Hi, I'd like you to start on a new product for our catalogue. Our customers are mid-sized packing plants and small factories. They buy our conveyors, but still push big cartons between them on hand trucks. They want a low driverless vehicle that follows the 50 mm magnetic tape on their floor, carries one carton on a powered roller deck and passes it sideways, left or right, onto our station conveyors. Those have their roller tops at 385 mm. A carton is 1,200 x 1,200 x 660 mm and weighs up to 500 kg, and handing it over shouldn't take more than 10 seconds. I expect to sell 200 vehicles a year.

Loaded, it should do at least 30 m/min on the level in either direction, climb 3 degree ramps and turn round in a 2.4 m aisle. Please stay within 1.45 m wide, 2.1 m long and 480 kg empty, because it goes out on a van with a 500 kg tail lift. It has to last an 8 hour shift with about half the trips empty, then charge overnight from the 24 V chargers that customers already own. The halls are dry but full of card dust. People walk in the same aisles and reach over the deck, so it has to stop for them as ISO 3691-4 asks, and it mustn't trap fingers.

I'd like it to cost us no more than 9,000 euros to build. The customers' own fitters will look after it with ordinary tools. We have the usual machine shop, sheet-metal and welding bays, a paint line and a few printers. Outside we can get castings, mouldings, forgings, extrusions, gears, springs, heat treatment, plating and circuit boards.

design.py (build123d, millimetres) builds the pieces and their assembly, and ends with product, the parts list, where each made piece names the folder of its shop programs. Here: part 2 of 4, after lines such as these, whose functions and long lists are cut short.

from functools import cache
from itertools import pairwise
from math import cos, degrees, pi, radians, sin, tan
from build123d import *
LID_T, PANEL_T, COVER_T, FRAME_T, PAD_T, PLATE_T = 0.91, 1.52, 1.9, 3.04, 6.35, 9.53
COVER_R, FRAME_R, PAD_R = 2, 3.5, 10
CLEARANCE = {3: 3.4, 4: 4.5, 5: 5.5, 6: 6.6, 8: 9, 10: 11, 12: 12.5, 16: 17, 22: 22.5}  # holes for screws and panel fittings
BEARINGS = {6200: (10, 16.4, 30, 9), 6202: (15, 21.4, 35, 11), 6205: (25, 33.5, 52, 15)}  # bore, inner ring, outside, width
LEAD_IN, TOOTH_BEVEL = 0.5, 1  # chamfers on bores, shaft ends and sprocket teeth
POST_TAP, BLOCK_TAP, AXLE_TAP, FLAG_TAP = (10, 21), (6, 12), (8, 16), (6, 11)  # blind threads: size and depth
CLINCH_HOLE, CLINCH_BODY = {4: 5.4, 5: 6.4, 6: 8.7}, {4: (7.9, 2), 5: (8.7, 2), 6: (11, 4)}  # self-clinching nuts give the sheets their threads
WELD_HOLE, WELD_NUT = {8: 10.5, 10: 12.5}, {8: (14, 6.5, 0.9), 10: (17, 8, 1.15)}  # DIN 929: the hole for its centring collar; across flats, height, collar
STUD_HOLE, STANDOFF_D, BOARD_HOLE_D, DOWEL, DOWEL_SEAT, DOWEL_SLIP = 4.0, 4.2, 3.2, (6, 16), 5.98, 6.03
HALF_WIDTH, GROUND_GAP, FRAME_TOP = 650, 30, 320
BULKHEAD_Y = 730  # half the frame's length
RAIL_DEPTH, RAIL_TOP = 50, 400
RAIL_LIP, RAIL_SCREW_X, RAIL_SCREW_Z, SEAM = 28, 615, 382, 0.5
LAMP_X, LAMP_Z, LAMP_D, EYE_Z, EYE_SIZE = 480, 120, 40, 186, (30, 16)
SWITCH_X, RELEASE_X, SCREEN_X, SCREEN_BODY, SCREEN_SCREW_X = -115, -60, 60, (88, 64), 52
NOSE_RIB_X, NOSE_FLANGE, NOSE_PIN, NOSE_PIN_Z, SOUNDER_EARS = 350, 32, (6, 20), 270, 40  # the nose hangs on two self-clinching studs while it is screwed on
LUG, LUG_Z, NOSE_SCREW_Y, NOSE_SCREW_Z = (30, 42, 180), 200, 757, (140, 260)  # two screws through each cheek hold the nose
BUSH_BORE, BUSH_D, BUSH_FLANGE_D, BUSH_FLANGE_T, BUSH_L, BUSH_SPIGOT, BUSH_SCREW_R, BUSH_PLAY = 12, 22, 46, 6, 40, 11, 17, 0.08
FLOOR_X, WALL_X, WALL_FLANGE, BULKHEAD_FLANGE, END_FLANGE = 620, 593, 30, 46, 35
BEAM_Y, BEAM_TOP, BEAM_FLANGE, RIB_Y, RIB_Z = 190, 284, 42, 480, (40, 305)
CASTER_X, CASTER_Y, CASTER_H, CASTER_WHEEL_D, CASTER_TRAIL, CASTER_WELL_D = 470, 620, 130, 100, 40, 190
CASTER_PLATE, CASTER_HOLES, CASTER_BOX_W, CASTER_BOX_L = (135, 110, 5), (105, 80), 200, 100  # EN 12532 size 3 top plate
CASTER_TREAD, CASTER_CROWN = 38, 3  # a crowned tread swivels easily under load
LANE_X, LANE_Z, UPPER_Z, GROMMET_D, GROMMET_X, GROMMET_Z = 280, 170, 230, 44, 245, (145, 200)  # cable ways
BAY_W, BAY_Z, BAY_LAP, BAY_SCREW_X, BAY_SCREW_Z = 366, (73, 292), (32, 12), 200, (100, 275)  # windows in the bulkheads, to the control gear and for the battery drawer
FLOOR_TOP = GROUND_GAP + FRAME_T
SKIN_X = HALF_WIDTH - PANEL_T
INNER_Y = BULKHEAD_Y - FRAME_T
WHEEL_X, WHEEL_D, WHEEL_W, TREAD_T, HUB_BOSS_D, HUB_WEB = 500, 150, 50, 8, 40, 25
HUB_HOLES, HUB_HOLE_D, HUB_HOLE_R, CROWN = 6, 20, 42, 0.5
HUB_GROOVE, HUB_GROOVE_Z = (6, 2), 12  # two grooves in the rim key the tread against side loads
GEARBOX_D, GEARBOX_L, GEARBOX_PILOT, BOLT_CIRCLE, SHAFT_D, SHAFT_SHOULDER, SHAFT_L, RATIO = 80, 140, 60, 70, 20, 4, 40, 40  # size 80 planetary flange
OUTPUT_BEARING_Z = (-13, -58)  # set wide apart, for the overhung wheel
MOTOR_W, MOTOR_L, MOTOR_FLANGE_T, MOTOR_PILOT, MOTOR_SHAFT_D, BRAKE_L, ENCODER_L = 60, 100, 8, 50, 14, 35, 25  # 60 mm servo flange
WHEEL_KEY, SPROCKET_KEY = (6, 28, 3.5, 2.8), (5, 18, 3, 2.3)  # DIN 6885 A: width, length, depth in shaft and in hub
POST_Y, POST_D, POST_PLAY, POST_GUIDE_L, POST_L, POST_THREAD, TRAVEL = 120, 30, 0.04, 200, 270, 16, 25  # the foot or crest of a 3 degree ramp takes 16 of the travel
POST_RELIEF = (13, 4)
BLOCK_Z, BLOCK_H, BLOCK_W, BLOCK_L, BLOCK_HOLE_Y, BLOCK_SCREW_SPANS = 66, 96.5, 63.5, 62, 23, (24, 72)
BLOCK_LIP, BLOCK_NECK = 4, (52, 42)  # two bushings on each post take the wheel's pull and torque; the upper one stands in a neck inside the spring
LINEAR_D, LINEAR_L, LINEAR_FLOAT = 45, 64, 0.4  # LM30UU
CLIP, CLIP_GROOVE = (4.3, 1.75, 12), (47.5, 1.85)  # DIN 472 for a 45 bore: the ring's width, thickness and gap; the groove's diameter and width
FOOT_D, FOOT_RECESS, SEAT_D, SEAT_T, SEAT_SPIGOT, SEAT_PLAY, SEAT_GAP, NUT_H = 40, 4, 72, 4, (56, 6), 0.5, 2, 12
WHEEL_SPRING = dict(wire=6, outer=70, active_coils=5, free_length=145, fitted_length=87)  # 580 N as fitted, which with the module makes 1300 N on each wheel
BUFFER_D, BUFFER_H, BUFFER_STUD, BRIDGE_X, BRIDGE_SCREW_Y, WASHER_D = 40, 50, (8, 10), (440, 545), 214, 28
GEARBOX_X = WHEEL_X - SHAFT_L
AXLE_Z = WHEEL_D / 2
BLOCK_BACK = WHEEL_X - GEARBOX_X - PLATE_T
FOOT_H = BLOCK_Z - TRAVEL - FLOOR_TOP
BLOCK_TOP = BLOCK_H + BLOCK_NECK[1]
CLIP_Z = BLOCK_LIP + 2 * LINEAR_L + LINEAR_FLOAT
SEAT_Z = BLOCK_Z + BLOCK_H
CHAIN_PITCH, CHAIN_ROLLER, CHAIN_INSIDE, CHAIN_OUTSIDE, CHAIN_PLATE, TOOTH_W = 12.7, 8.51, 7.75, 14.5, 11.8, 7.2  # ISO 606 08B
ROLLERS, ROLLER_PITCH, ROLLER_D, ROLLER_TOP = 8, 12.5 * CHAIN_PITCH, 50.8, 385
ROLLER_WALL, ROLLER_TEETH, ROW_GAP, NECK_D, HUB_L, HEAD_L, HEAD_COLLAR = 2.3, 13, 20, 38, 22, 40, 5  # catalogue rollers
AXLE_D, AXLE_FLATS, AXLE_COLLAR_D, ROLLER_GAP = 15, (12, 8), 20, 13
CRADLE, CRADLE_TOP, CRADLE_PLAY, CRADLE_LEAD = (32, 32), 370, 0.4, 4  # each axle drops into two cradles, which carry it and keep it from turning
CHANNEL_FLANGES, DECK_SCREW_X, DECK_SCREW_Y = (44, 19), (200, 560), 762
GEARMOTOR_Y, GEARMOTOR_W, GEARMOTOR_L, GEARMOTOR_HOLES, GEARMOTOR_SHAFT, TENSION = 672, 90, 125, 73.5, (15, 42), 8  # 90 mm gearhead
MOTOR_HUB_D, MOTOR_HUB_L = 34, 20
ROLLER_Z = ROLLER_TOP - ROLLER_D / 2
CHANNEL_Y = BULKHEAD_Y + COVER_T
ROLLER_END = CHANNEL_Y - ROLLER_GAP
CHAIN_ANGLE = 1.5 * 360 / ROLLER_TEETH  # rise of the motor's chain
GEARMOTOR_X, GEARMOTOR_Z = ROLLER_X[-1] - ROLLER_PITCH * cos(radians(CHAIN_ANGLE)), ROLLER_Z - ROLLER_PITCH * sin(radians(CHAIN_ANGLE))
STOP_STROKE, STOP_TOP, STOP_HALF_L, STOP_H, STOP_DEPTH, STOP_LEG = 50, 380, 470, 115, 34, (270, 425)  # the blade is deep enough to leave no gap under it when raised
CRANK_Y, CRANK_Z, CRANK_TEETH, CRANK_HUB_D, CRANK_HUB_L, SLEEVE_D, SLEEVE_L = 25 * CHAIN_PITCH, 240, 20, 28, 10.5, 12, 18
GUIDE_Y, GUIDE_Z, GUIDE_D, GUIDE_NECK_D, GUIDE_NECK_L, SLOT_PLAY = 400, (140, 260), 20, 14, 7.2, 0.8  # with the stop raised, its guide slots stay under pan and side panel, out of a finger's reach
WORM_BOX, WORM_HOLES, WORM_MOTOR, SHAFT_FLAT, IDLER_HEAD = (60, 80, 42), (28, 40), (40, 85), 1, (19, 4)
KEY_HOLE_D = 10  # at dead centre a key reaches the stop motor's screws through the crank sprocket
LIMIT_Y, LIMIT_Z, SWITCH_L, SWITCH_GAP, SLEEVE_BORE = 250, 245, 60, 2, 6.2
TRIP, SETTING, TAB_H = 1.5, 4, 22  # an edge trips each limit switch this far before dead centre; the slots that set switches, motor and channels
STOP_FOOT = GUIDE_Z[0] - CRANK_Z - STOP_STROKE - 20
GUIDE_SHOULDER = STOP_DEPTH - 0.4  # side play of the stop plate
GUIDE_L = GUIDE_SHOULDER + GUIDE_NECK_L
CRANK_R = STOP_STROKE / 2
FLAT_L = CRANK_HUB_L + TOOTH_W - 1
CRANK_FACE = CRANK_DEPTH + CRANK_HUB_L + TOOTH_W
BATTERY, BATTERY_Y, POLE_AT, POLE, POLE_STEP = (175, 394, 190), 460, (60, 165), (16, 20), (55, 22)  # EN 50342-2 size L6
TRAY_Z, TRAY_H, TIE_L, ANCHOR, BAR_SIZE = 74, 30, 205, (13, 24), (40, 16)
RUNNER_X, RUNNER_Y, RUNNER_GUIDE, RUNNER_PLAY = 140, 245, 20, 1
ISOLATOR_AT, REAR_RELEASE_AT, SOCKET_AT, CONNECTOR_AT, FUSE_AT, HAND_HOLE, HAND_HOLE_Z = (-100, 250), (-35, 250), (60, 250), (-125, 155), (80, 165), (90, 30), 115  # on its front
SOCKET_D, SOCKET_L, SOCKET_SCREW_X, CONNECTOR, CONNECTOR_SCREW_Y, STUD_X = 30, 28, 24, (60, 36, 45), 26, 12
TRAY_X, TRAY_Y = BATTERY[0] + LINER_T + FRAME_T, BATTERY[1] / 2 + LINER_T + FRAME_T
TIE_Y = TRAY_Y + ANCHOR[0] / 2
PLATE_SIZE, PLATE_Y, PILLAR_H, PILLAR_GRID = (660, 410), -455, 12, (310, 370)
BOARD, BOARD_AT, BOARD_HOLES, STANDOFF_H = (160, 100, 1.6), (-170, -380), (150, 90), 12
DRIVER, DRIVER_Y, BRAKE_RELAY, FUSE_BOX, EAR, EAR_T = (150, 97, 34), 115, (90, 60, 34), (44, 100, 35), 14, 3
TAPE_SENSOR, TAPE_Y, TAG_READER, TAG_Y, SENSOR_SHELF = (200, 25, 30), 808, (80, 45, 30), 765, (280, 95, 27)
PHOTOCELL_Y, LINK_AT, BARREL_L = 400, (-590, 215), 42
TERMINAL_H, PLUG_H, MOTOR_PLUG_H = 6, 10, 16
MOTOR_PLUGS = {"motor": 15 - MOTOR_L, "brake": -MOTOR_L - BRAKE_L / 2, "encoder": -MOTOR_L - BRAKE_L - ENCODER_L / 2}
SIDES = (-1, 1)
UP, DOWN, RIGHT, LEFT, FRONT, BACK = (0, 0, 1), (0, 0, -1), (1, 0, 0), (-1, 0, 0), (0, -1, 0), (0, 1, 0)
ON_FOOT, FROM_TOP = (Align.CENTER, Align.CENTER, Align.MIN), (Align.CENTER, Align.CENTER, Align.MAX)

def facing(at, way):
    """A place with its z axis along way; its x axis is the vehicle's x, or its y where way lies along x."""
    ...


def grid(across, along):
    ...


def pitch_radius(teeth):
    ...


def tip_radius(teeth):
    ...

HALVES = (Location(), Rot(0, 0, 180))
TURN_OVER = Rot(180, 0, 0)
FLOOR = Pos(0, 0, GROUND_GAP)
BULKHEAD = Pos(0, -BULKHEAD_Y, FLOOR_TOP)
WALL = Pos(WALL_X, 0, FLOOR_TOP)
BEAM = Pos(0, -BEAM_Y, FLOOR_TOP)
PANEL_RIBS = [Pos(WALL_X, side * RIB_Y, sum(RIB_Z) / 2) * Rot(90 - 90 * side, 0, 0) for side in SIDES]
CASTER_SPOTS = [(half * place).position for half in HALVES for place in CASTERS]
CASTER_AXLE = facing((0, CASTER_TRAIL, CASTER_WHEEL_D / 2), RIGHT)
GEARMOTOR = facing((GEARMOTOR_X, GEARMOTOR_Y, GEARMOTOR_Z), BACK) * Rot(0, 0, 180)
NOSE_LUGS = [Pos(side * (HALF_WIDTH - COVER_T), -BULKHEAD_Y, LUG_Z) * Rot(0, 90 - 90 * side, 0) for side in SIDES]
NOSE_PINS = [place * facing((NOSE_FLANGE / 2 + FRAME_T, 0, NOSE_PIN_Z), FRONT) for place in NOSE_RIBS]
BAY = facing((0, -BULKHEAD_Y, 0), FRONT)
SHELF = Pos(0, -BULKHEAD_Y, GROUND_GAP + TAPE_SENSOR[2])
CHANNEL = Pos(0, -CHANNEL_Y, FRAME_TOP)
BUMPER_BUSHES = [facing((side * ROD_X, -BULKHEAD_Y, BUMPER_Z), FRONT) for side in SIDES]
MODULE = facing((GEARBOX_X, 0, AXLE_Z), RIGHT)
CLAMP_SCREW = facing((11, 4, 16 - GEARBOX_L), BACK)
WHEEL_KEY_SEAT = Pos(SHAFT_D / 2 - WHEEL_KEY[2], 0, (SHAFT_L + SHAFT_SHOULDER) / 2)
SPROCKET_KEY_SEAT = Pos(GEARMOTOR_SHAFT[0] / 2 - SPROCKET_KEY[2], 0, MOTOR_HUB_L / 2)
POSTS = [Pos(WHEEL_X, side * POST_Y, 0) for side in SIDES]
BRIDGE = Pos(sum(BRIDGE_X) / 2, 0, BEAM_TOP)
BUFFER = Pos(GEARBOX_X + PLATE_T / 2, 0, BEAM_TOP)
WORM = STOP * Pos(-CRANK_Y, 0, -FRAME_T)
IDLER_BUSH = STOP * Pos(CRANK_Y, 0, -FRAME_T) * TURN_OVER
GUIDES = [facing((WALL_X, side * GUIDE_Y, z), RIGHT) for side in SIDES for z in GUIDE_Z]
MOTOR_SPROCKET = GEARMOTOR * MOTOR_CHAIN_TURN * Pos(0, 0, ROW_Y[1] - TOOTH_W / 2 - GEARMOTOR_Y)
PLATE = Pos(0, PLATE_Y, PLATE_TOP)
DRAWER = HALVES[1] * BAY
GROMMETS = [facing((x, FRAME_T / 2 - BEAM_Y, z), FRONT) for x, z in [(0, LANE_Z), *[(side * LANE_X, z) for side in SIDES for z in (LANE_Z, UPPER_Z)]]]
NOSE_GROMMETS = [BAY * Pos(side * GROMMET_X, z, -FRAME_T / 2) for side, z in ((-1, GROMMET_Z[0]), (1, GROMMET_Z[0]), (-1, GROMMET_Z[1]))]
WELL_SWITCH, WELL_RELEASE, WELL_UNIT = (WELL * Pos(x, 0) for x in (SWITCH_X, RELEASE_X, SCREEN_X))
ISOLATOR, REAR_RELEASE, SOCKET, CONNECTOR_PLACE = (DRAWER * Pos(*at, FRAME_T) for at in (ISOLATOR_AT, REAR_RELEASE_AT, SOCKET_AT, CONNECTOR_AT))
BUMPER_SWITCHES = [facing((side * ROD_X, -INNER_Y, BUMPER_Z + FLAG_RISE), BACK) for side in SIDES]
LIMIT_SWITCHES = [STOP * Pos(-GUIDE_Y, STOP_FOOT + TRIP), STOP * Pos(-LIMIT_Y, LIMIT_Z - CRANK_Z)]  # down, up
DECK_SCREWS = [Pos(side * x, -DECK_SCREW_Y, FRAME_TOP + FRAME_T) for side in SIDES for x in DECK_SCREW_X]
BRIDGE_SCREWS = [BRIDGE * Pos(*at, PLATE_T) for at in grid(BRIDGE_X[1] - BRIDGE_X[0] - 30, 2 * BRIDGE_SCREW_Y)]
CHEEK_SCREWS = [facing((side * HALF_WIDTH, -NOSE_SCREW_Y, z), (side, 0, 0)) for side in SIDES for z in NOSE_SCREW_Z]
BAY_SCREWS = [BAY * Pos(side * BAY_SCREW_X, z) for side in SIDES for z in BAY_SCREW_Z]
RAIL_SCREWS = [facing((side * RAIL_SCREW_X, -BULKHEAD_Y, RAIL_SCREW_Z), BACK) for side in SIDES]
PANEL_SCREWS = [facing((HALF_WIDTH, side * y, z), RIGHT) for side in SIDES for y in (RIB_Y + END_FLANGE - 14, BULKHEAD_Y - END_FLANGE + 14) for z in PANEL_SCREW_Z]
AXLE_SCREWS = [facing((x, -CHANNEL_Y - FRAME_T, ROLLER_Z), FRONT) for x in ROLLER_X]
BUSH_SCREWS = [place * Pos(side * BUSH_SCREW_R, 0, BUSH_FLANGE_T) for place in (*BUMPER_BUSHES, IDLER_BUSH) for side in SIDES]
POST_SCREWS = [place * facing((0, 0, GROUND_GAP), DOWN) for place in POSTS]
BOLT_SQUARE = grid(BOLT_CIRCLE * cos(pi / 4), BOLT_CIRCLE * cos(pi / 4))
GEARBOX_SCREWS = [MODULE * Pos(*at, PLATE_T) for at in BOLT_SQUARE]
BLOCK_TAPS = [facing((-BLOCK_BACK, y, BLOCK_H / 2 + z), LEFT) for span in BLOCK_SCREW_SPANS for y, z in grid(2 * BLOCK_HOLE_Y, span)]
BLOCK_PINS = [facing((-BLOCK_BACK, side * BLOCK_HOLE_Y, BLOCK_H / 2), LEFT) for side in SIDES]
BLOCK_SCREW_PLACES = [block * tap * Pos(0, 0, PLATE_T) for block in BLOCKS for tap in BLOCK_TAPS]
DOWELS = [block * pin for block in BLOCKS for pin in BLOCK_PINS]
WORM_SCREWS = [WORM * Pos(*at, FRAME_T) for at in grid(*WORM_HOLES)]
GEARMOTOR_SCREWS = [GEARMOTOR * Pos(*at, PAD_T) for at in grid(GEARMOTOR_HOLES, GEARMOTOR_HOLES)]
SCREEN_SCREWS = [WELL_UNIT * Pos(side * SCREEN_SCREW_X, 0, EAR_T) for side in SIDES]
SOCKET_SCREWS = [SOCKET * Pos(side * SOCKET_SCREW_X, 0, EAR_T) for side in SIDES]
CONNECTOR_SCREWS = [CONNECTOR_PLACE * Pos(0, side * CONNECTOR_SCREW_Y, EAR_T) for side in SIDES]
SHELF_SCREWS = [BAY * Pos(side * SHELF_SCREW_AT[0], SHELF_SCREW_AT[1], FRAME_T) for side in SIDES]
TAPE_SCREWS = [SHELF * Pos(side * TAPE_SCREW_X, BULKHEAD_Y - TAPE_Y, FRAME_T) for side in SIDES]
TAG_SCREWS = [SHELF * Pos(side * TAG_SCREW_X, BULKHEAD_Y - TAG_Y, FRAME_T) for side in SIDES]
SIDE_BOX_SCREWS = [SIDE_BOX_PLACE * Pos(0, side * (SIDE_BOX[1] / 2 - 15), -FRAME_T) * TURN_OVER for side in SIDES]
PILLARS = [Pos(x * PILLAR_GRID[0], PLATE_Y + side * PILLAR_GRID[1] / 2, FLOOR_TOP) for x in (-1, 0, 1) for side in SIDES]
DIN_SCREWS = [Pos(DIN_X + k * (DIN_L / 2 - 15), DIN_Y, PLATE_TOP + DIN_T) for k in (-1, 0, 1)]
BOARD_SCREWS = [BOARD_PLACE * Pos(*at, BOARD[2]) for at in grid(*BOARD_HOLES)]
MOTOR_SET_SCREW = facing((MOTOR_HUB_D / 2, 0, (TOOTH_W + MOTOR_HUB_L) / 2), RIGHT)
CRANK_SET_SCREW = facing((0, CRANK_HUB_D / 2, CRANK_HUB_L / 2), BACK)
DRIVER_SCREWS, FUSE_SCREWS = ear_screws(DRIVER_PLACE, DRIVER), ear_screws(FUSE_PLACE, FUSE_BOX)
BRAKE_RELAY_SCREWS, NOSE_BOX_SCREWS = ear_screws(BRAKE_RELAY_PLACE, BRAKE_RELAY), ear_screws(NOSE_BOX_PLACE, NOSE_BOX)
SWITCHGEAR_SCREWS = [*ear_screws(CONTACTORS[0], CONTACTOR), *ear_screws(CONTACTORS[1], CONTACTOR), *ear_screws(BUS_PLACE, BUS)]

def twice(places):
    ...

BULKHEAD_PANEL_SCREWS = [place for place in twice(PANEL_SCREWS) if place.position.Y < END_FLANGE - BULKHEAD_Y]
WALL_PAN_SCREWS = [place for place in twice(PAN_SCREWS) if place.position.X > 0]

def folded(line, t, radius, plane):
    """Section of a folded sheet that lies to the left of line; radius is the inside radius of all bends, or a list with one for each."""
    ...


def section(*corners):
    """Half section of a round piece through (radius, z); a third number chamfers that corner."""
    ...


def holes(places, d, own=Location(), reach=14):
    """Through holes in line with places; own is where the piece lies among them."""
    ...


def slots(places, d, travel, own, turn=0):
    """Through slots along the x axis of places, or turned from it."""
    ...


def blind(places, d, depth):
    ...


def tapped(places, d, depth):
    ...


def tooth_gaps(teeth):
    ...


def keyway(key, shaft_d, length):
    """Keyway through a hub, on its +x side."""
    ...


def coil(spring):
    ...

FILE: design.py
# ---- Welded frame


def make_floor():
    motor_end = GEARBOX_X - GEARBOX_L - MOTOR_L - BRAKE_L - ENCODER_L - 10
    gearbox_end, wheel_end = GEARBOX_X - GEARBOX_L - 15, WHEEL_X + WHEEL_W / 2 + SHAFT_L + 10  # the wheel slides off its shaft and drops out
    with BuildPart() as floor:
        with BuildSketch():
            RectangleRounded(2 * FLOOR_X, 2 * BULKHEAD_Y, 3)
            with Locations(*CASTER_SPOTS):
                Circle(CASTER_WELL_D / 2, mode=Mode.SUBTRACT)
            with PolarLocations((motor_end + wheel_end) / 2, 2):
                RectangleRounded(wheel_end - motor_end, MOTOR_W + 16, 10, mode=Mode.SUBTRACT)
            with PolarLocations((gearbox_end + wheel_end) / 2, 2):
                RectangleRounded(wheel_end - gearbox_end, WHEEL_D + 14, 10, mode=Mode.SUBTRACT)
        extrude(amount=FRAME_T)
        holes(twice(POST_SCREWS), CLEARANCE[10], FLOOR)
        holes(PILLARS, CLINCH_HOLE[5], FLOOR)
        holes(twice(DRIVER_SCREWS) + BRAKE_RELAY_SCREWS, CLINCH_HOLE[4], FLOOR)
    return floor.part


def make_bulkhead():
    height, bend = FRAME_TOP - FLOOR_TOP, FRAME_T + FRAME_R + 2
    with BuildPart() as bulkhead:
        extrude(folded([(FRAME_T, 0), (FRAME_T, height), (-BULKHEAD_FLANGE, height)], FRAME_T, FRAME_R, Plane.YZ), SKIN_X - bend, both=True)
        extrude(folded([(-SKIN_X, END_FLANGE), (-SKIN_X, 0), (SKIN_X, 0), (SKIN_X, END_FLANGE)], FRAME_T, FRAME_R, Plane.XY.offset(RIB_Z[0] - FLOOR_TOP)), RIB_Z[1] - RIB_Z[0])
        with BuildSketch(Plane.XZ):
            with Locations((0, sum(BAY_Z) / 2 - FLOOR_TOP)):
                RectangleRounded(BAY_W, BAY_Z[1] - BAY_Z[0], 5)
        extrude(amount=-FRAME_T, mode=Mode.SUBTRACT)
        holes(DECK_SCREWS, WELD_HOLE[10], BULKHEAD)
        holes(NOSE_PINS, NOSE_PIN[0], BULKHEAD)
        holes(BAY_SCREWS, CLINCH_HOLE[6], BULKHEAD)
        holes(BULKHEAD_PANEL_SCREWS + SHELF_SCREWS, CLINCH_HOLE[5], BULKHEAD)
        holes(BUMPER_BUSHES, BUSH_D + 0.3, BULKHEAD)
        holes(BUMPER_SWITCHES, CLEARANCE[12], BULKHEAD)
        holes(BUSH_SCREWS[:4], CLEARANCE[5], BULKHEAD)
        holes(NOSE_GROMMETS, GROMMET_D, BULKHEAD)
        slots([HALVES[1] * place * Pos(0, 0, INNER_Y - GEARMOTOR_Y - PAD_T) for place in GEARMOTOR_SCREWS], CLEARANCE[8], TENSION, BULKHEAD, -CHAIN_ANGLE)  # with the nose off, a key tightens the roller motor through these
    return bulkhead.part


def make_nose_lug():
    with BuildPart() as lug:
        extrude(folded([(0, -LUG[1]), (0, 0), (-LUG[0], 0)], FRAME_T, FRAME_R, Plane.XY), LUG[2] / 2, both=True)
        holes(CHEEK_SCREWS[2:], CLINCH_HOLE[6], NOSE_LUGS[1])
    return lug.part


def bay_plate(t):
    """What shuts a bulkhead's window."""
    with BuildPart() as plate:
        with BuildSketch():
            with Locations((0, (sum(BAY_Z) + BAY_LAP[1]) / 2)):
                RectangleRounded(BAY_W + 2 * BAY_LAP[0], BAY_Z[1] - BAY_Z[0] + BAY_LAP[1], 6)
        extrude(amount=t)
        holes(BAY_SCREWS, CLEARANCE[6] + 0.4, BAY)
    return plate.part


def make_bay_cover():
    return bay_plate(PANEL_T)


def make_side_wall():
    height = FRAME_TOP - FLOOR_TOP
    with BuildPart() as wall:
        extrude(folded([(0, 0), (0, height), (-WALL_FLANGE, height)], FRAME_T, FRAME_R, Plane.XZ), INNER_Y, both=True)
        with BuildSketch(Plane.YZ):
            with Locations((0, height / 2 - 8)):  # reaches the wheel's screw and the preload nuts
                RectangleRounded(2 * BEAM_Y - 80, height - 66, 25)
            with Locations(*[(side * LINK_AT[0], LINK_AT[1] - FLOOR_TOP) for side in SIDES]):
                RectangleRounded(110, 120, 20)
        extrude(amount=-FRAME_T, mode=Mode.SUBTRACT)
        holes(WALL_PAN_SCREWS, CLINCH_HOLE[5], WALL)
        holes([WORM], 24, WALL)
        holes([IDLER_BUSH], BUSH_D + 0.3, WALL)
        holes(BUSH_SCREWS[4:] + SIDE_BOX_SCREWS, CLEARANCE[5], WALL)
        slots(WORM_SCREWS, CLEARANCE[5], SETTING, WALL)  # tension the stop's chain
        holes(GUIDES, CLEARANCE[6], WALL)
        slots(LIMIT_SWITCHES, CLEARANCE[12], SETTING, WALL, 90)
    return wall.part


def make_cross_beam():
    height = BEAM_TOP - FLOOR_TOP
    with BuildPart() as beam:
        extrude(folded([(FRAME_T, 0), (FRAME_T, height), (-BEAM_FLANGE, height)], FRAME_T, FRAME_R, Plane.YZ), WALL_X - FRAME_T, both=True)
        holes([p for p in twice(BRIDGE_SCREWS) if p.position.Y < 0], WELD_HOLE[8], BEAM)
        holes(GROMMETS, GROMMET_D, BEAM)
    return beam.part


def make_panel_rib():
    depth = SKIN_X - WALL_X
    with BuildPart() as rib:
        extrude(folded([(0, 0), (depth, 0), (depth, END_FLANGE)], FRAME_T, FRAME_R, Plane.XY), (RIB_Z[1] - RIB_Z[0]) / 2, both=True)
        holes(PANEL_SCREWS[4:6], CLINCH_HOLE[5], PANEL_RIBS[1])
    return rib.part


def make_caster_box():
    x, top = CASTER_BOX_W / 2, CASTER_H - FLOOR_TOP
    with BuildPart() as box:
        extrude(folded([(-x, 0), (-x, top), (x, top), (x, 0)], PAD_T, PAD_R, Plane.XZ.offset(-CASTER_BOX_L)), CASTER_BOX_L + INNER_Y - CASTER_Y)
        holes([Pos(*at, top) for at in grid(*CASTER_HOLES)], WELD_HOLE[10])
    return box.part


def make_caster_box_end():
    """Keeps what the caster throws up out of the bay."""
    with BuildPart() as end:
        with BuildSketch() as outline:
            Rectangle(CASTER_BOX_W + PAD_T, CASTER_H - FLOOR_TOP + PAD_T / 2, align=(Align.CENTER, Align.MIN))
            fillet(outline.vertices().group_by(Axis.Y)[-1], PAD_R + PAD_T / 2)
        extrude(amount=FRAME_T)
    return end.part


def make_motor_wall():
    """Carries the roller motor, which slides along its chain in the slots."""
    foot, top = CASTER_H + PAD_T - GEARMOTOR_Z, FRAME_TOP - 10 - GEARMOTOR_Z
    wall, inner = GEARMOTOR_X - WALL_X + FRAME_T, GEARMOTOR_X - CASTER_X + CASTER_BOX_W / 2 - PAD_R
    with BuildPart() as plate:
        with BuildSketch():
            Polygon((wall, foot), (inner, foot), (inner, top), (wall, top), align=None)
            SlotCenterToCenter(TENSION, 2 * tip_radius(ROLLER_TEETH) + 4, rotation=-CHAIN_ANGLE, mode=Mode.SUBTRACT)
            with Locations(*grid(GEARMOTOR_HOLES, GEARMOTOR_HOLES)):
                SlotCenterToCenter(TENSION, CLEARANCE[8], rotation=-CHAIN_ANGLE, mode=Mode.SUBTRACT)
        extrude(amount=PAD_T)
    return plate.part


def make_drawer_runner():
    top, guide = TRAY_Z - FLOOR_TOP - FRAME_T, TRAY_X + RUNNER_PLAY + FRAME_T
    with BuildPart() as runner:
        extrude(folded([(RUNNER_X, 0), (RUNNER_X, top), (guide, top), (guide, top + RUNNER_GUIDE)], FRAME_T, FRAME_R, Plane.XZ), (INNER_Y - RUNNER_Y) / 2, both=True)
    return runner.part


def make_battery_tray():
    bend, end = FRAME_T + FRAME_R + 1, BULKHEAD_Y - BATTERY_Y
    with BuildPart() as tray:
        extrude(folded([(-TRAY_X, TRAY_H), (-TRAY_X, 0), (TRAY_X, 0), (TRAY_X, TRAY_H)], FRAME_T, FRAME_R, Plane.XZ.offset(-end)), end + TRAY_Y - bend, dir=FRONT)
        extrude(folded([(-TRAY_Y, TRAY_H), (-TRAY_Y, 0), (0, 0)], FRAME_T, FRAME_R, Plane.YZ), TRAY_X - bend, both=True)
    return tray.part


def make_tray_stop():
    with BuildPart() as stop:
        with BuildSketch() as outline:
            Rectangle(2 * (TRAY_X - FRAME_T - SEAM), TRAY_H - FRAME_T, align=(Align.CENTER, Align.MIN))
            fillet(outline.vertices(), FRAME_R)
        extrude(amount=FRAME_T)
    return stop.part


def make_charge_panel():
    """The drawer's front."""
    with BuildPart() as panel:
        add(bay_plate(FRAME_T))
        with BuildSketch():
            with Locations((0, HAND_HOLE_Z)):
                SlotOverall(*HAND_HOLE)
            with Locations(CONNECTOR_AT):
                Rectangle(CONNECTOR[0] + 1, CONNECTOR[1] + 1)
        extrude(amount=FRAME_T, mode=Mode.SUBTRACT)
        holes([SOCKET], SOCKET_D + 0.5, DRAWER)
        holes([ISOLATOR, REAR_RELEASE], CLEARANCE[22], DRAWER)
        holes(SOCKET_SCREWS + CONNECTOR_SCREWS + FUSE_SCREWS, CLINCH_HOLE[4], DRAWER)
    return panel.part


def make_battery_bar():
    x, height = BAR_SIZE[0] / 2, BAR_SIZE[1]
    with BuildPart() as bar:
        extrude(folded([(-x, height), (-x, 0), (x, 0), (x, height)], COVER_T, COVER_R, Plane.XZ), TIE_Y + 12, both=True)
        holes([Pos(0, side * TIE_Y) for side in SIDES], CLEARANCE[8])
    return bar.part


def make_electrical_plate():
    with BuildPart() as plate:
        with BuildSketch():
            RectangleRounded(*PLATE_SIZE, 10)
        extrude(amount=-COVER_T)
        holes(PILLARS, CLEARANCE[5], PLATE, reach=20)
        holes(DIN_SCREWS + SWITCHGEAR_SCREWS, CLINCH_HOLE[4], PLATE)
        holes(BOARD_SCREWS, STANDOFF_D, PLATE, reach=20)
    return plate.part


def make_sensor_bracket():
    """Aluminium, so that it leaves the tape's field alone; the slots set the gap to the floor."""
    width, reach, drop = SENSOR_SHELF
    with BuildPart() as bracket:
        extrude(folded([(0, -drop), (0, FRAME_T), (-reach, FRAME_T)], FRAME_T, FRAME_R + 0.5, Plane.YZ), width / 2, both=True)
        slots(SHELF_SCREWS, CLEARANCE[5], SETTING, SHELF, 90)
        holes(TAPE_SCREWS + TAG_SCREWS, CLEARANCE[4], SHELF)
    return bracket.part


def make_controller_board():
    with BuildPart() as board:
        Box(*BOARD, align=ON_FOOT)
        holes([Pos(*at) for at in grid(*BOARD_HOLES)], BOARD_HOLE_D)
    return board.part


# ---- Drive module and suspension


def make_motor_plate():
    end, foot, top = POST_Y + BLOCK_W / 2, BLOCK_Z - AXLE_Z, BEAM_TOP - BUFFER_H - TRAVEL - AXLE_Z
    belly, shoulder = GEARBOX_D / 2, SEAT_Z - SEAT_GAP - AXLE_Z
    right = [(belly, -belly), (2 * belly + foot, foot), (end, foot), (end, shoulder), (BOLT_CIRCLE, shoulder), (BUFFER_D / 2 + 5, top)]
    with BuildPart() as plate:
        with BuildSketch() as outline:
            Polygon(*right, *[(-x, y) for x, y in right[::-1]], align=None)
            fillet(outline.vertices(), 5)
        extrude(amount=PLATE_T)
        Hole(GEARBOX_PILOT / 2)
        chamfer(plate.edges().filter_by(GeomType.CIRCLE).sort_by(SortBy.RADIUS)[-2:].sort_by(Axis.Z)[0], LEAD_IN)
        holes(GEARBOX_SCREWS + BLOCK_SCREW_PLACES, CLEARANCE[6], MODULE)
        holes(DOWELS, DOWEL_SLIP, MODULE)
    return plate.part


def make_guide_block():
    """One bore takes both bushings, between a lip and a retaining ring."""
    with BuildPart() as block:
        with Locations((BLOCK_L / 2 - BLOCK_BACK, 0)):
            Box(BLOCK_L, BLOCK_W, BLOCK_H, align=ON_FOOT)
        Cylinder(BLOCK_NECK[0] / 2, BLOCK_TOP, align=ON_FOOT)
        Hole(POST_D / 2 + 1)
        blind([Pos(0, 0, BLOCK_TOP)], LINEAR_D, BLOCK_TOP - BLOCK_LIP)
        chamfer(block.edges().filter_by(GeomType.CIRCLE).group_by(Axis.Z)[-1].sort_by(SortBy.RADIUS)[0], LEAD_IN)
        blind([Pos(0, 0, CLIP_Z + CLIP_GROOVE[1])], *CLIP_GROOVE)
        tapped(BLOCK_TAPS, *BLOCK_TAP)
        blind(BLOCK_PINS, DOWEL_SEAT, DOWEL[1] / 2 + 1)
    return block.part


def make_post():
    guide, thread, relief, start = (POST_D - POST_PLAY) / 2, POST_THREAD / 2, POST_RELIEF[0] / 2, POST_GUIDE_L + POST_RELIEF[1]
    with BuildPart() as post:
        revolve(section((0, 0), (guide, 0, 1), (guide, POST_GUIDE_L, 1), (relief, POST_GUIDE_L), (relief, start), (thread, start),
                        (thread, POST_L, 1.5), (0, POST_L)), Axis.Z)
        tapped([TURN_OVER], *POST_TAP)
    return post.part


def make_post_foot():
    """Centres the post, and ends the wheel's droop."""
    hole, floor = CLEARANCE[10] / 2, FOOT_H - FOOT_RECESS
    with BuildPart() as foot:
        revolve(section((hole, 0), (FOOT_D / 2, 0, LEAD_IN), (FOOT_D / 2, FOOT_H, LEAD_IN), (POST_D / 2, FOOT_H, LEAD_IN), (POST_D / 2, floor), (hole, floor)), Axis.Z)
    return foot.part


def make_spring_seat():
    bore, spigot = (BLOCK_NECK[0] + SEAT_PLAY) / 2, SEAT_SPIGOT[0] / 2
    with BuildPart() as seat:
        revolve(section((bore, 0), (SEAT_D / 2, 0, LEAD_IN), (SEAT_D / 2, SEAT_T, LEAD_IN), (spigot, SEAT_T), (spigot, SEAT_T + SEAT_SPIGOT[1], LEAD_IN), (bore, SEAT_T + SEAT_SPIGOT[1])), Axis.Z)
    return seat.part

def make_preload_nut():
    """Knurled; z = 0 is the face on which the spring bears."""
    thread, spigot = POST_THREAD / 2, SEAT_SPIGOT[0] / 2
    with BuildPart() as nut:
        revolve(section((thread, -SEAT_SPIGOT[1]), (spigot, -SEAT_SPIGOT[1], LEAD_IN), (spigot, 0), (SEAT_D / 2, 0, 1), (SEAT_D / 2, NUT_H, 1), (thread, NUT_H)), Axis.Z)
    return nut.part


def make_wheel_spring():
    return coil(WHEEL_SPRING)


def make_bridge():
    with BuildPart() as bridge:
        with BuildSketch():
            RectangleRounded(BRIDGE_X[1] - BRIDGE_X[0], 2 * (BEAM_Y + BEAM_FLANGE), 8)
        extrude(amount=PLATE_T)
        holes(BRIDGE_SCREWS, CLEARANCE[8] + 1, BRIDGE)
        holes([place * Pos(0, 0, BEAM_TOP) for place in POSTS], CLEARANCE[16], BRIDGE)
        holes([BUFFER], BUFFER_STUD[0], BRIDGE)
    return bridge.part


def rim_line():
    """The hub's rim with its two grooves, from the inner face to the outer."""
    rim, (width, depth) = WHEEL_D / 2 - TREAD_T, HUB_GROOVE
    groove = [(rim, -width / 2), (rim - depth, -width / 2), (rim - depth, width / 2), (rim, width / 2)]
    return [(rim, -WHEEL_W / 2), *[(r, z + side * HUB_GROOVE_Z) for side in SIDES for r, z in groove], (rim, WHEEL_W / 2)]


def make_wheel_hub():
    """z = 0 is the wheel's middle plane. The rim is grooved and knurled to key the tread."""
    bore, boss, rim, half = SHAFT_D / 2, HUB_BOSS_D / 2, WHEEL_D / 2 - TREAD_T, WHEEL_W / 2
    back = SHAFT_SHOULDER - SHAFT_L
    with BuildPart() as hub:
        revolve(section((bore, back, LEAD_IN), (boss, back, 1), (boss, -half), *rim_line(), (rim - 7, half, 1), (rim - 7, HUB_WEB - half), (bore, HUB_WEB - half, LEAD_IN)), Axis.Z)
        keyway(WHEEL_KEY, SHAFT_D, WHEEL_W)
        with PolarLocations(HUB_HOLE_R, HUB_HOLES, start_angle=180 / HUB_HOLES):
            Hole(HUB_HOLE_D / 2)
    return hub.part


def make_tread():
    """Polyurethane rubber of 92 Shore A, cast onto the primed rim and cured there."""
    outer, half = WHEEL_D / 2, WHEEL_W / 2
    with BuildPart() as tread:
        revolve(section((outer - CROWN, -half, 2), (outer, 0), (outer - CROWN, half, 2), *rim_line()[::-1]), Axis.Z)
    return tread.part


def make_end_washer():
    with BuildPart() as washer:
        Cylinder(WASHER_D / 2, FRAME_T, align=ON_FOOT)
        Hole(CLEARANCE[6] / 2)
    return washer.part


# ---- Roller deck


def make_deck_channel():
    height, (foot, top) = RAIL_TOP - COVER_T - FRAME_TOP, CHANNEL_FLANGES
    with BuildPart() as channel:
        extrude(folded([(-foot, 0), (0, 0), (0, height), (-top, height)], FRAME_T, FRAME_R, Plane.YZ), HALF_WIDTH - 8, both=True)
        slots(DECK_SCREWS, CLEARANCE[10], SETTING, CHANNEL, 90)
        holes(AXLE_SCREWS, CLEARANCE[8], CHANNEL)
        holes(RAIL_SCREWS, CLINCH_HOLE[6], CHANNEL)
    return channel.part


def make_axle_cradle():
    """Its origin lies on the roller's axis"""
    top, slot = CRADLE_TOP - ROLLER_Z, AXLE_FLATS[0] + CRADLE_PLAY
    with BuildPart() as cradle:
        with BuildSketch() as outline:
            with Locations((0, top)):
                Rectangle(*CRADLE, align=(Align.CENTER, Align.MAX))
                Rectangle(slot, top + AXLE_D / 2, align=(Align.CENTER, Align.MAX), mode=Mode.SUBTRACT)
            chamfer(outline.vertices().sort_by_distance((0, top))[:2], CRADLE_LEAD)
            fillet(outline.vertices().group_by(Axis.Y)[0], 3)
        extrude(amount=PAD_T)
    return cradle.part


def make_motor_sprocket():
    bore, tip, hub = GEARMOTOR_SHAFT[0] / 2, tip_radius(ROLLER_TEETH), MOTOR_HUB_D / 2
    with BuildPart() as sprocket:
        revolve(section((bore, 0, LEAD_IN), (tip, 0, TOOTH_BEVEL), (tip, TOOTH_W, TOOTH_BEVEL), (hub, TOOTH_W), (hub, MOTOR_HUB_L, LEAD_IN), (bore, MOTOR_HUB_L, LEAD_IN)), Axis.Z)
        extrude(tooth_gaps(ROLLER_TEETH), TOOTH_W, dir=UP, mode=Mode.SUBTRACT)
        keyway(SPROCKET_KEY, 2 * bore, MOTOR_HUB_L)
        blind([MOTOR_SET_SCREW], 5, hub)
    return sprocket.part


# ---- Load stops


def make_crank_sprocket():
    bore, tip, hub, face = BUSH_BORE / 2, tip_radius(CRANK_TEETH), CRANK_HUB_D / 2, CRANK_HUB_L + TOOTH_W
    with BuildPart() as sprocket:
        revolve(section((bore, 0, LEAD_IN), (hub, 0, LEAD_IN), (hub, CRANK_HUB_L), (tip, CRANK_HUB_L, TOOTH_BEVEL), (tip, face, TOOTH_BEVEL), (bore, face, LEAD_IN)), Axis.Z)
        extrude(tooth_gaps(CRANK_TEETH), face, dir=UP, mode=Mode.SUBTRACT)
        holes([Pos(0, -CRANK_R, face)], 6)
        holes([Pos(*at, face) for at in grid(*WORM_HOLES)], KEY_HOLE_D)
        blind([CRANK_SET_SCREW], 5, hub)
    return sprocket.part


def make_crank_sleeve():
    with BuildPart() as sleeve:
        revolve(section((SLEEVE_BORE / 2, 0), (SLEEVE_D / 2, 0), (SLEEVE_D / 2, SLEEVE_L, 0.3), (SLEEVE_BORE / 2, SLEEVE_L)), Axis.Z)
    return sleeve.part


def shaft_flat(end):
    """The flat for a crank sprocket's set screw, on a shaft that ends at z = end."""
    with Locations((0, BUSH_BORE / 2 - SHAFT_FLAT, end)):
        Box(BUSH_BORE, BUSH_BORE, FLAT_L, align=(Align.CENTER, Align.MIN, Align.MAX), mode=Mode.SUBTRACT)


def make_idler_shaft():
    """z = 0 is the side wall's outer face."""
    shaft, head, under = (BUSH_BORE - BUSH_PLAY / 2) / 2, IDLER_HEAD[0] / 2, -FRAME_T - BUSH_L
    with BuildPart() as idler:
        revolve(section((0, under - IDLER_HEAD[1]), (head, under - IDLER_HEAD[1], LEAD_IN), (head, under), (shaft, under), (shaft, CRANK_FACE, LEAD_IN), (0, CRANK_FACE)), Axis.Z)
        shaft_flat(CRANK_FACE)
    return idler.part


def make_guide_stud():
    bore, body, neck = CLEARANCE[6] / 2, GUIDE_D / 2, GUIDE_NECK_D / 2
    with BuildPart() as stud:
        revolve(section((bore, 0), (body, 0), (body, GUIDE_SHOULDER, LEAD_IN), (neck, GUIDE_SHOULDER), (neck, GUIDE_L, 0.3), (bore, GUIDE_L)), Axis.Z)
    return stud.part


def make_stop_plate():
    """Drawn lowered; its origin lies midway between the cranks."""
    top, (inner, outer) = STOP_TOP - CRANK_Z, STOP_LEG
    under, tab, edge = top - STOP_H, LIMIT_Y - 12, LIMIT_Z + TRIP - STOP_STROKE - CRANK_Z
    right = [(inner, under), (inner, edge), (tab, edge), (tab, edge - TAB_H), (inner, edge - TAB_H), (2 * GUIDE_Y - outer, STOP_FOOT), (outer, STOP_FOOT),
             (STOP_HALF_L, edge - TAB_H), (STOP_HALF_L, top)]
    with BuildPart() as plate:
        with BuildSketch() as outline:
            Polygon(*right, *[(-x, y) for x, y in right[::-1]], align=None)
            fillet(outline.vertices(), 4)
            with Locations(*[(side * CRANK_Y, -CRANK_R) for side in SIDES]):
                SlotCenterToCenter(2 * CRANK_R + SETTING + 2, SLEEVE_D + SLOT_PLAY, mode=Mode.SUBTRACT)
            with Locations(*[(side * GUIDE_Y, z - CRANK_Z - STOP_STROKE / 2) for side in SIDES for z in GUIDE_Z]):
                SlotCenterToCenter(STOP_STROKE, GUIDE_NECK_D + SLOT_PLAY, rotation=90, mode=Mode.SUBTRACT)
        extrude(amount=PAD_T)
    return plate.part


# ---- Standard fasteners and bearings


def hexagon(across, height, mode=Mode.ADD, z=0):
    with BuildSketch(Plane.XY.offset(z)) as shape:
        RegularPolygon(across / 2, 6, major_radius=False)
    extrude(shape.sketch, height, mode=mode)


def screw_with(head, d, length, key):
    top = max(corner[1] for corner in head)
    with BuildPart() as screw:
        revolve(section((0, -length), (d / 2, -length, min(0.6, 0.12 * d)), *head, (0, top)), Axis.Z)
        hexagon(key, -0.4 * d, Mode.SUBTRACT, top)
    return screw.part


@cache
def cap_screw(d, length):
    """ISO 4762"""
    head, key = {4: (7, 3), 5: (8.5, 4), 6: (10, 5), 8: (13, 6), 10: (16, 8)}[d]
    return screw_with([(d / 2, 0), (head / 2, 0), (head / 2, d, d / 10)], d, length, key)


@cache
def button_screw(d, length):
    """ISO 7380"""
    head, key = {3: (5.7, 2), 4: (7.6, 2.5), 5: (9.5, 3), 6: (10.5, 4), 10: (17.5, 6)}[d]
    height = 0.55 * d
    return screw_with([(d / 2, 0), (head / 2, 0), (head / 2, 0.15 * height), (0.45 * head, 0.4 * height), (0.35 * head, 0.75 * height), (0.2 * head, height)], d, length, key)


@cache
def sunk_screw(d, length):
    """ISO 10642"""
    return screw_with([(d / 2, -0.62 * d), (1.12 * d, 0)], d, length, 0.625 * d)


@cache
def set_screw(d, length):
    """ISO 4026"""
    return screw_with([(d / 2, 0)], d, length, d / 2)


def sunk_holes(places, d):
    with Locations(*places):
        CounterSinkHole(CLEARANCE[d] / 2, 1.12 * d, 2 * d, 90)


@cache
def nut(d, across, height):
    with BuildPart() as body:
        hexagon(across, height)
        Hole(d / 2)
    return body.part


@cache
def make_weld_nut(d):
    """DIN 929"""
    across, height, collar = WELD_NUT[d]
    with BuildPart() as body:
        hexagon(across, height)
        Cylinder(WELD_HOLE[d] / 2 - 0.05, collar, align=FROM_TOP)
        Hole(d / 2)
    return body.part


@cache
def lock_nut(d):
    """ISO 10511"""
    across, metal, height = {4: (7, 3.2, 5), 5: (8, 4.7, 6.2), 6: (10, 5.2, 7), 8: (13, 6.8, 9.2)}[d]
    with BuildPart() as body:
        hexagon(across, metal)
        Cylinder(0.46 * across, height, align=ON_FOOT)
        Hole(d / 2)
    return body.part


@cache
def ring(bore, outer, height):
    with BuildPart() as body:
        Cylinder(outer / 2, height, align=ON_FOOT)
        if bore:
            Hole(bore / 2)
    return body.part


@cache
def pin(d, start, end):
    with BuildPart() as body:
        revolve(section((0, start), (d / 2, start, 0.5), (d / 2, end, 0.5), (0, end)), Axis.Z)
    return body.part


def inner_ring(size):
    return ring(BEARINGS[size][0], BEARINGS[size][1], BEARINGS[size][3])


def outer_ring(size):
    return ring(BEARINGS[size][1] + 0.2, *BEARINGS[size][2:])


@cache
def make_clinch_nut(d):
    shank, outer, height = CLINCH_HOLE[d] / 2, CLINCH_BODY[d][0] / 2, CLINCH_BODY[d][1]
    with BuildPart() as body:
        revolve(section((d / 2, -0.9), (shank, -0.9), (shank, 0), (outer, 0), (outer, height), (d / 2, height)), Axis.Z)
    return body.part


@cache
def make_pillar(height):
    with BuildPart() as pillar:
        hexagon(8, height)
        Cylinder(2.5, 6, align=FROM_TOP)
        blind([Pos(0, 0, height)], 5, 9)
    return pillar.part


@cache
def make_key(key):
    """DIN 6885 A, lying along z with its back toward +x."""
    with BuildPart() as body:
        with BuildSketch(Plane.YZ):
            SlotOverall(key[1], key[0], rotation=90)
        extrude(amount=key[0])
    return body.part


@cache
def make_retaining_ring():
    """DIN 472, as it lies in its groove."""
    width, thickness, gap = CLIP
    with BuildPart() as body:
        with BuildSketch():
            Circle(CLIP_GROOVE[0] / 2)
            Circle(CLIP_GROOVE[0] / 2 - width, mode=Mode.SUBTRACT)
            Rectangle(CLIP_GROOVE[0], gap, align=(Align.MIN, Align.CENTER), mode=Mode.SUBTRACT)
        extrude(amount=thickness)
    return body.part


@cache
def make_grommet():
    bore, neck, rim, half = GROMMET_D / 2 - 3, GROMMET_D / 2, GROMMET_D / 2 + 3, FRAME_T / 2
    with BuildPart() as grommet:
        revolve(section((bore, -half - 2), (rim, -half - 2, 1), (rim, -half), (neck, -half), (neck, half), (rim, half), (rim, half + 2, 1), (bore, half + 2)), Axis.Z)
    return grommet.part


@cache
def make_chain(teeth, centres, lead):
    """An 08B loop round two like sprockets on the x axis; lead is 0 where a roller lies at each far end, 0.5 where a tooth does."""
    radius, step = pitch_radius(teeth), 360 / teeth
    wrap = [Vector(centres / 2) + Vector(radius).rotate(Axis.Z, (k + lead) * step) for k in range(-teeth, teeth) if abs((k + lead) * step) < 100]
    links = round(2 * wrap[-1].X / CHAIN_PITCH)
    run = [wrap[-1] - Vector(2 * wrap[-1].X * k / links) for k in range(1, links)]
    pins = [*wrap, *run, *[-p for p in wrap + run]]
    with BuildPart() as chain:
        with BuildSketch() as plates:
            SlotCenterToCenter(centres, 2 * radius + CHAIN_ROLLER - 1)
            SlotCenterToCenter(centres, 2 * radius - CHAIN_ROLLER + 1, mode=Mode.SUBTRACT)
            with Locations(*pins):
                Circle(CHAIN_PLATE / 2)
        extrude(amount=CHAIN_OUTSIDE / 2, both=True)
        extrude(plates.sketch, CHAIN_INSIDE / 2, both=True, mode=Mode.SUBTRACT)
        with Locations(*run, *[-p for p in run], *wrap, *[-p for p in wrap]):
            Cylinder(CHAIN_ROLLER / 2, CHAIN_INSIDE)
    return chain.part


# ---- Bought drives, rollers and casters


@cache
def make_gearbox_housing():
    body, pilot, seat, width = GEARBOX_D / 2, GEARBOX_PILOT / 2 - 0.01, BEARINGS[6205][2] / 2, BEARINGS[6205][3]
    front, rear = OUTPUT_BEARING_Z
    with BuildPart() as housing:
        revolve(section((14, 3), (pilot, 3, LEAD_IN), (pilot, 0), (body, 0, 1), (body, -GEARBOX_L, 1), (MOTOR_PILOT / 2, -GEARBOX_L), (MOTOR_PILOT / 2, 3.5 - GEARBOX_L),
                        (17, 3.5 - GEARBOX_L), (17, -104), (32, -104), (32, rear - 1), (22, rear - 1), (22, rear), (seat, rear), (seat, rear + width), (22, rear + width),
                        (22, front), (seat, front), (seat, front + width), (18, front + width), (18, 2.5), (14, 2.5)), Axis.Z)
        blind([Pos(*at) for at in BOLT_SQUARE], 6, 14)
        blind([Pos(*at, -GEARBOX_L) * TURN_OVER for at in BOLT_SQUARE], 5, 12)
        blind([CLAMP_SCREW * Pos(0, 0, body)], 8, body)
    return housing.part


@cache
def make_gearbox_output():
    """Planet carrier and shaft."""
    shaft, journal, end, rear = SHAFT_D / 2 - 0.01, BEARINGS[6205][0] / 2, SHAFT_L - 0.5, OUTPUT_BEARING_Z[1]
    with BuildPart() as output:
        revolve(section((0, end), (shaft, end, 1), (shaft, SHAFT_SHOULDER), (journal, SHAFT_SHOULDER), (journal, rear), (16, rear), (16, -60), (31, -60), (31, -82), (7, -82), (7, -65), (0, -65)), Axis.Z)
        add(WHEEL_KEY_SEAT * make_key(WHEEL_KEY), mode=Mode.SUBTRACT)
        blind([Pos(0, 0, end)], 6, 16)
    return output.part


@cache
def make_gearbox_input():
    """Sun shaft with the clamp hub for the motor."""
    with BuildPart() as sun:
        revolve(section((0, -66), (6, -66), (6, -106), (15, -106), (15, 5 - GEARBOX_L), (MOTOR_SHAFT_D / 2, 5 - GEARBOX_L), (MOTOR_SHAFT_D / 2, 31 - GEARBOX_L), (0, 31 - GEARBOX_L)), Axis.Z)
        with Locations((0, 0, -GEARBOX_L)):  # the slit
            Box(20, 1.5, 30, align=(Align.MIN, Align.CENTER, Align.MIN), mode=Mode.SUBTRACT)
        blind([CLAMP_SCREW * Pos(0, 0, 12)], 7.4, 12)
        blind([CLAMP_SCREW], CLEARANCE[4], 4)
        blind([CLAMP_SCREW], 4, 20)
    return sun.part


def motor_plug(lead):
    with Locations(facing((0, MOTOR_W / 2 - 3, MOTOR_PLUGS[lead]), BACK)):
        Cylinder(9, MOTOR_PLUG_H + 3, align=ON_FOOT)


@cache
def make_motor_case():
    body, pilot, front, rear = MOTOR_W / 2, MOTOR_PILOT / 2 - 0.01, BEARINGS[6202][2] / 2, BEARINGS[6200][2] / 2
    with BuildPart() as case:
        with BuildSketch():
            RectangleRounded(MOTOR_W, MOTOR_W, 4)
        extrude(amount=-MOTOR_FLANGE_T)
        Cylinder(body - 0.5, MOTOR_L, align=FROM_TOP)
        Cylinder(pilot, 3, align=ON_FOOT)
        motor_plug("motor")
        revolve(section((0, 3), (8, 3), (8, -1), (front, -1), (front, -14), (26, -14), (26, -88), (rear, -88), (rear, -99), (6, -99), (6, -MOTOR_L), (0, -MOTOR_L)), Axis.Z, mode=Mode.SUBTRACT)
        holes([Pos(*at) for at in BOLT_SQUARE], CLEARANCE[5])
    return case.part


@cache
def make_motor_rotor():
    shaft, front, rear = MOTOR_SHAFT_D / 2, BEARINGS[6202][0] / 2, BEARINGS[6200][0] / 2
    tail = 8 - MOTOR_L - BRAKE_L - ENCODER_L
    with BuildPart() as rotor:
        revolve(section((0, 30), (shaft, 30, LEAD_IN), (shaft, 0), (front, 0), (front, -12), (9, -12), (9, -22), (15, -22), (15, -80), (7, -80), (7, -90), (rear, -90), (rear, tail), (0, tail)), Axis.Z)
    return rotor.part


@cache
def make_motor_brake():
    with BuildPart() as brake:
        with Locations((0, 0, -MOTOR_L)):
            Cylinder(MOTOR_W / 2 - 0.5, BRAKE_L, align=FROM_TOP)
            Hole(BEARINGS[6200][0] / 2 + 0.2)
        motor_plug("brake")
        with Locations((MOTOR_W / 2 - 2, 0, MOTOR_PLUGS["brake"])):  # hand release
            Box(24, 6, 8, align=(Align.MIN, Align.CENTER, Align.CENTER))
    return brake.part


@cache
def make_motor_encoder():
    with BuildPart() as encoder:
        with Locations((0, 0, -MOTOR_L - BRAKE_L)):
            Cylinder(MOTOR_W / 2 - 1.5, ENCODER_L, align=FROM_TOP)
        blind([Pos(0, 0, -MOTOR_L - BRAKE_L)], BEARINGS[6200][0] + 0.4, ENCODER_L - 6)
        motor_plug("encoder")
    return encoder.part


@cache
def make_buffer():
    stud, length = BUFFER_STUD[0] / 2, BUFFER_STUD[1]
    with BuildPart() as buffer:
        revolve(section((0, length), (stud, length), (stud, 0), (BUFFER_D / 2, 0), (BUFFER_D / 2, -BUFFER_H, 2), (0, -BUFFER_H)), Axis.Z)
    return buffer.part


def make_gearmotor_case():
    with BuildPart() as case:
        with BuildSketch():
            RectangleRounded(GEARMOTOR_W, GEARMOTOR_W, 6)
        extrude(amount=-GEARMOTOR_L / 2)
        Cylinder(GEARMOTOR_W / 2 - 2, GEARMOTOR_L, align=FROM_TOP)
        blind([Location()], GEARMOTOR_SHAFT[0] + 0.1, 30)
        blind([Pos(*at) for at in grid(GEARMOTOR_HOLES, GEARMOTOR_HOLES)], 8, 18)
    return case.part


def make_gearmotor_shaft():
    """In the motor sprocket's frame."""
    face = (MOTOR_SPROCKET.inverse() * GEARMOTOR).position.Z
    with BuildPart() as shaft:
        add(pin(GEARMOTOR_SHAFT[0] - 0.02, face - 30, face + GEARMOTOR_SHAFT[1]))
        add(SPROCKET_KEY_SEAT * make_key(SPROCKET_KEY), mode=Mode.SUBTRACT)
    return shaft.part


def make_roller_tube():
    """z = 0 is the middle of the roller; the bearings lie in its plugged end and in the sprocket."""
    outer, bore, end = ROLLER_D / 2, AXLE_D / 2 + 0.05, ROLLER_END - HEAD_L
    with BuildPart() as tube:
        revolve(section((bore, -ROLLER_END), (outer, -ROLLER_END, 1), (outer, end), (outer - ROLLER_WALL, end), (outer - ROLLER_WALL, HUB_L - ROLLER_END), (bore, HUB_L - ROLLER_END)), Axis.Z)
    return tube.part


def make_roller_sprocket():
    """z = 0 is the outer face."""
    tip, neck, collar, bore, spigot = tip_radius(ROLLER_TEETH), NECK_D / 2, HEAD_COLLAR - HEAD_L, AXLE_D / 2 + 0.05, ROLLER_D / 2 - ROLLER_WALL
    with BuildPart() as sprocket:
        revolve(section((bore, 0), (tip, 0, TOOTH_BEVEL), (tip, -TOOTH_W, TOOTH_BEVEL), (neck, -TOOTH_W), (neck, -ROW_GAP), (tip, -ROW_GAP, TOOTH_BEVEL), (tip, -ROW_GAP - TOOTH_W, TOOTH_BEVEL),
                        (neck, -ROW_GAP - TOOTH_W), (neck, collar), (ROLLER_D / 2, collar), (ROLLER_D / 2, -HEAD_L), (spigot, -HEAD_L), (spigot, -HEAD_L - HEAD_COLLAR), (bore, -HEAD_L - HEAD_COLLAR)), Axis.Z)
        extrude(tooth_gaps(ROLLER_TEETH), ROW_GAP + TOOTH_W, dir=DOWN, mode=Mode.SUBTRACT)
    return sprocket.part


def make_roller_axle():
    bar, collar, flats = AXLE_D / 2, AXLE_COLLAR_D / 2, CHANNEL_Y - AXLE_FLATS[1]
    half = [(bar, ROLLER_END + 0.2), (collar, ROLLER_END + 0.2), (collar, flats), (bar, flats), (bar, CHANNEL_Y, LEAD_IN), (0, CHANNEL_Y)]
    with BuildPart() as axle:
        revolve(section(*half, *[(r, -z, *more) for r, z, *more in half[::-1]]), Axis.Z)
        with Locations(*[(x, 0, z) for x, z in grid(AXLE_FLATS[0] + AXLE_D, 2 * CHANNEL_Y)]):
            Box(AXLE_D, AXLE_D, 2 * AXLE_FLATS[1], mode=Mode.SUBTRACT)
        blind([Pos(0, 0, CHANNEL_Y), Pos(0, 0, -CHANNEL_Y) * TURN_OVER], *AXLE_TAP)
    return axle.part


@cache
def make_worm_case():
    with BuildPart() as case:
        with BuildSketch():
            RectangleRounded(*WORM_BOX[:2], 6)
        extrude(amount=-WORM_BOX[2])
        with Locations(facing((0, -WORM_BOX[1] / 2, -WORM_BOX[2] / 2), FRONT)):
            Cylinder(WORM_MOTOR[0] / 2, WORM_MOTOR[1], align=ON_FOOT)
        blind([Location()], BUSH_BORE + 0.1, 30)
        blind([Pos(*at) for at in grid(*WORM_HOLES)], 5, 10)
    return case.part


@cache
def make_worm_shaft():
    with BuildPart() as shaft:
        add(pin(BUSH_BORE - 0.02, -30, FRAME_T + CRANK_FACE))
        shaft_flat(FRAME_T + CRANK_FACE)
    return shaft.part


@cache
def make_caster_plate():
    with BuildPart() as plate:
        with BuildSketch(Plane.XY.offset(CASTER_H)):
            RectangleRounded(*CASTER_PLATE[:2], 12)
        extrude(amount=-CASTER_PLATE[2])
        with Locations((0, 0, CASTER_H)):
            Cylinder(40, 16, align=FROM_TOP)
            Cylinder(8, 22, align=FROM_TOP)
        holes([Pos(*at, CASTER_H) for at in grid(*CASTER_HOLES)], CLEARANCE[10])
    return plate.part


@cache
def make_caster_fork():
    axle, crown = CASTER_WHEEL_D / 2, CASTER_H - 16
    with BuildPart() as fork:
        with BuildSketch(Plane.YZ):
            Polygon((-30, crown), (30, crown), (CASTER_TRAIL + 14, axle), (CASTER_TRAIL - 14, axle), align=None)
            with Locations((CASTER_TRAIL, axle)):
                Circle(14)
        extrude(amount=26, both=True)
        Box(42, 2 * CASTER_WHEEL_D, crown - 8, align=ON_FOOT, mode=Mode.SUBTRACT)
        with Locations((0, 0, crown)):
            Cylinder(41, 8, align=FROM_TOP)
        blind([Pos(0, 0, crown)], 16.1, 6)
        with Locations(CASTER_AXLE):
            Cylinder(6, 60)
    return fork.part


@cache
def make_caster_wheel():
    tyre, half = CASTER_WHEEL_D / 2, CASTER_TREAD / 2
    side = [(6.05, 20.8), (16, 20.8), (18, 10), (36, 10), (38, half), (tyre - CASTER_CROWN, half)]
    with BuildPart() as wheel:
        with BuildSketch(Plane.XZ):
            with BuildLine():
                Polyline(*[(r, -z) for r, z in side[::-1]], *side)
                ThreePointArc(side[-1], (tyre, 0), (tyre - CASTER_CROWN, -half))
            make_face()
        revolve(axis=Axis.Z)
    return wheel.part


# ---- Bought fittings


def barrel(*head, d=22):
    """A panel fitting: its head above the panel, and behind it a threaded barrel that ends in a plug."""
    with BuildPart() as fitting:
        revolve(section((0, -BARREL_L), (d / 2 - 2, -BARREL_L), (d / 2 - 2, -20), (d / 2, -20), (d / 2, 0), *head), Axis.Z)
    return fitting.part


@cache
def make_lamp():
    r = LAMP_D / 2
    return barrel((r, 0), (r, 4), *[(r * cos(radians(a)) - 1, 4 + 8 * sin(radians(a))) for a in (10, 30, 50, 70)], (0, 12))


@cache
def make_eye():
    with BuildPart() as eye:
        add(barrel((0, 0), d=12))
        with BuildSketch():
            SlotOverall(*EYE_SIZE)
        extrude(amount=2)
    return eye.part


@cache
def make_stop_button_collar():
    return barrel((15, 0), (15, 14, 1.5), (8, 14), (8, 4), (0, 4))


@cache
def make_stop_button_head():
    with BuildPart() as head:
        revolve(section((0, 4), (8, 4), (8, 20), (19, 20), (19, 26), (15, 29), (8, 31), (0, 31.5)), Axis.Z)
    return head.part


@cache
def make_flush_fitting():
    return barrel((13, 0), (13, 3, 1), (9, 3), (9, 4, 0.5), (0, 4))


@cache
def make_key_switch():
    return barrel((14, 0), (14, 10, 2), (2, 10), (2, 4), (0, 4))


def back_studs():
    """Two terminal studs behind a fitting of the drawer."""
    with Locations(*[(side * STUD_X, 0, -BARREL_L) for side in SIDES]):
        Cylinder(6, TERMINAL_H, align=ON_FOOT)


def make_isolator():
    with BuildPart() as isolator:
        with Locations((0, 0, -FRAME_T)):
            Box(52, 52, BARREL_L - TERMINAL_H - FRAME_T, align=FROM_TOP)
            Cylinder(11, FRAME_T + 9, align=ON_FOOT)
            Box(19, 6, 22, align=ON_FOOT)
        back_studs()
    return isolator.part


def make_battery_connector():
    """The panel half, with the harness's plug in it."""
    width, height, plug_length = CONNECTOR
    with BuildPart() as connector:
        with BuildSketch():
            RectangleRounded(width + 10, 2 * CONNECTOR_SCREW_Y + 16, 5)
        extrude(amount=EAR_T)
        Box(width, height, BARREL_L - TERMINAL_H, align=FROM_TOP)
        Box(width, height, plug_length, align=ON_FOOT)
        chamfer(connector.edges().group_by(Axis.Z)[-1], 3)
        holes(CONNECTOR_SCREWS, CLEARANCE[4], CONNECTOR_PLACE)
        back_studs()
    return connector.part


def make_screen():
    with BuildPart() as screen:
        with BuildSketch():
            RectangleRounded(2 * SCREEN_SCREW_X + 16, SCREEN_BODY[1] + 12, 5)
        extrude(amount=EAR_T)
        Box(*SCREEN_BODY, 28, align=FROM_TOP)
        with Locations((0, 0, EAR_T)):
            Box(72, 54, 1, align=FROM_TOP, mode=Mode.SUBTRACT)
        holes(SCREEN_SCREWS, CLEARANCE[4], WELL_UNIT)
    return screen.part


def make_socket():
    with BuildPart() as socket:
        with BuildSketch():
            SlotOverall(2 * SOCKET_SCREW_X + 20, SOCKET_D + 8)
        extrude(amount=EAR_T)
        Cylinder(SOCKET_D / 2, SOCKET_L, align=FROM_TOP)
        blind([Pos(0, 0, EAR_T)], SOCKET_D - 6, 18)
        holes(SOCKET_SCREWS, CLEARANCE[4], SOCKET)
    return socket.part
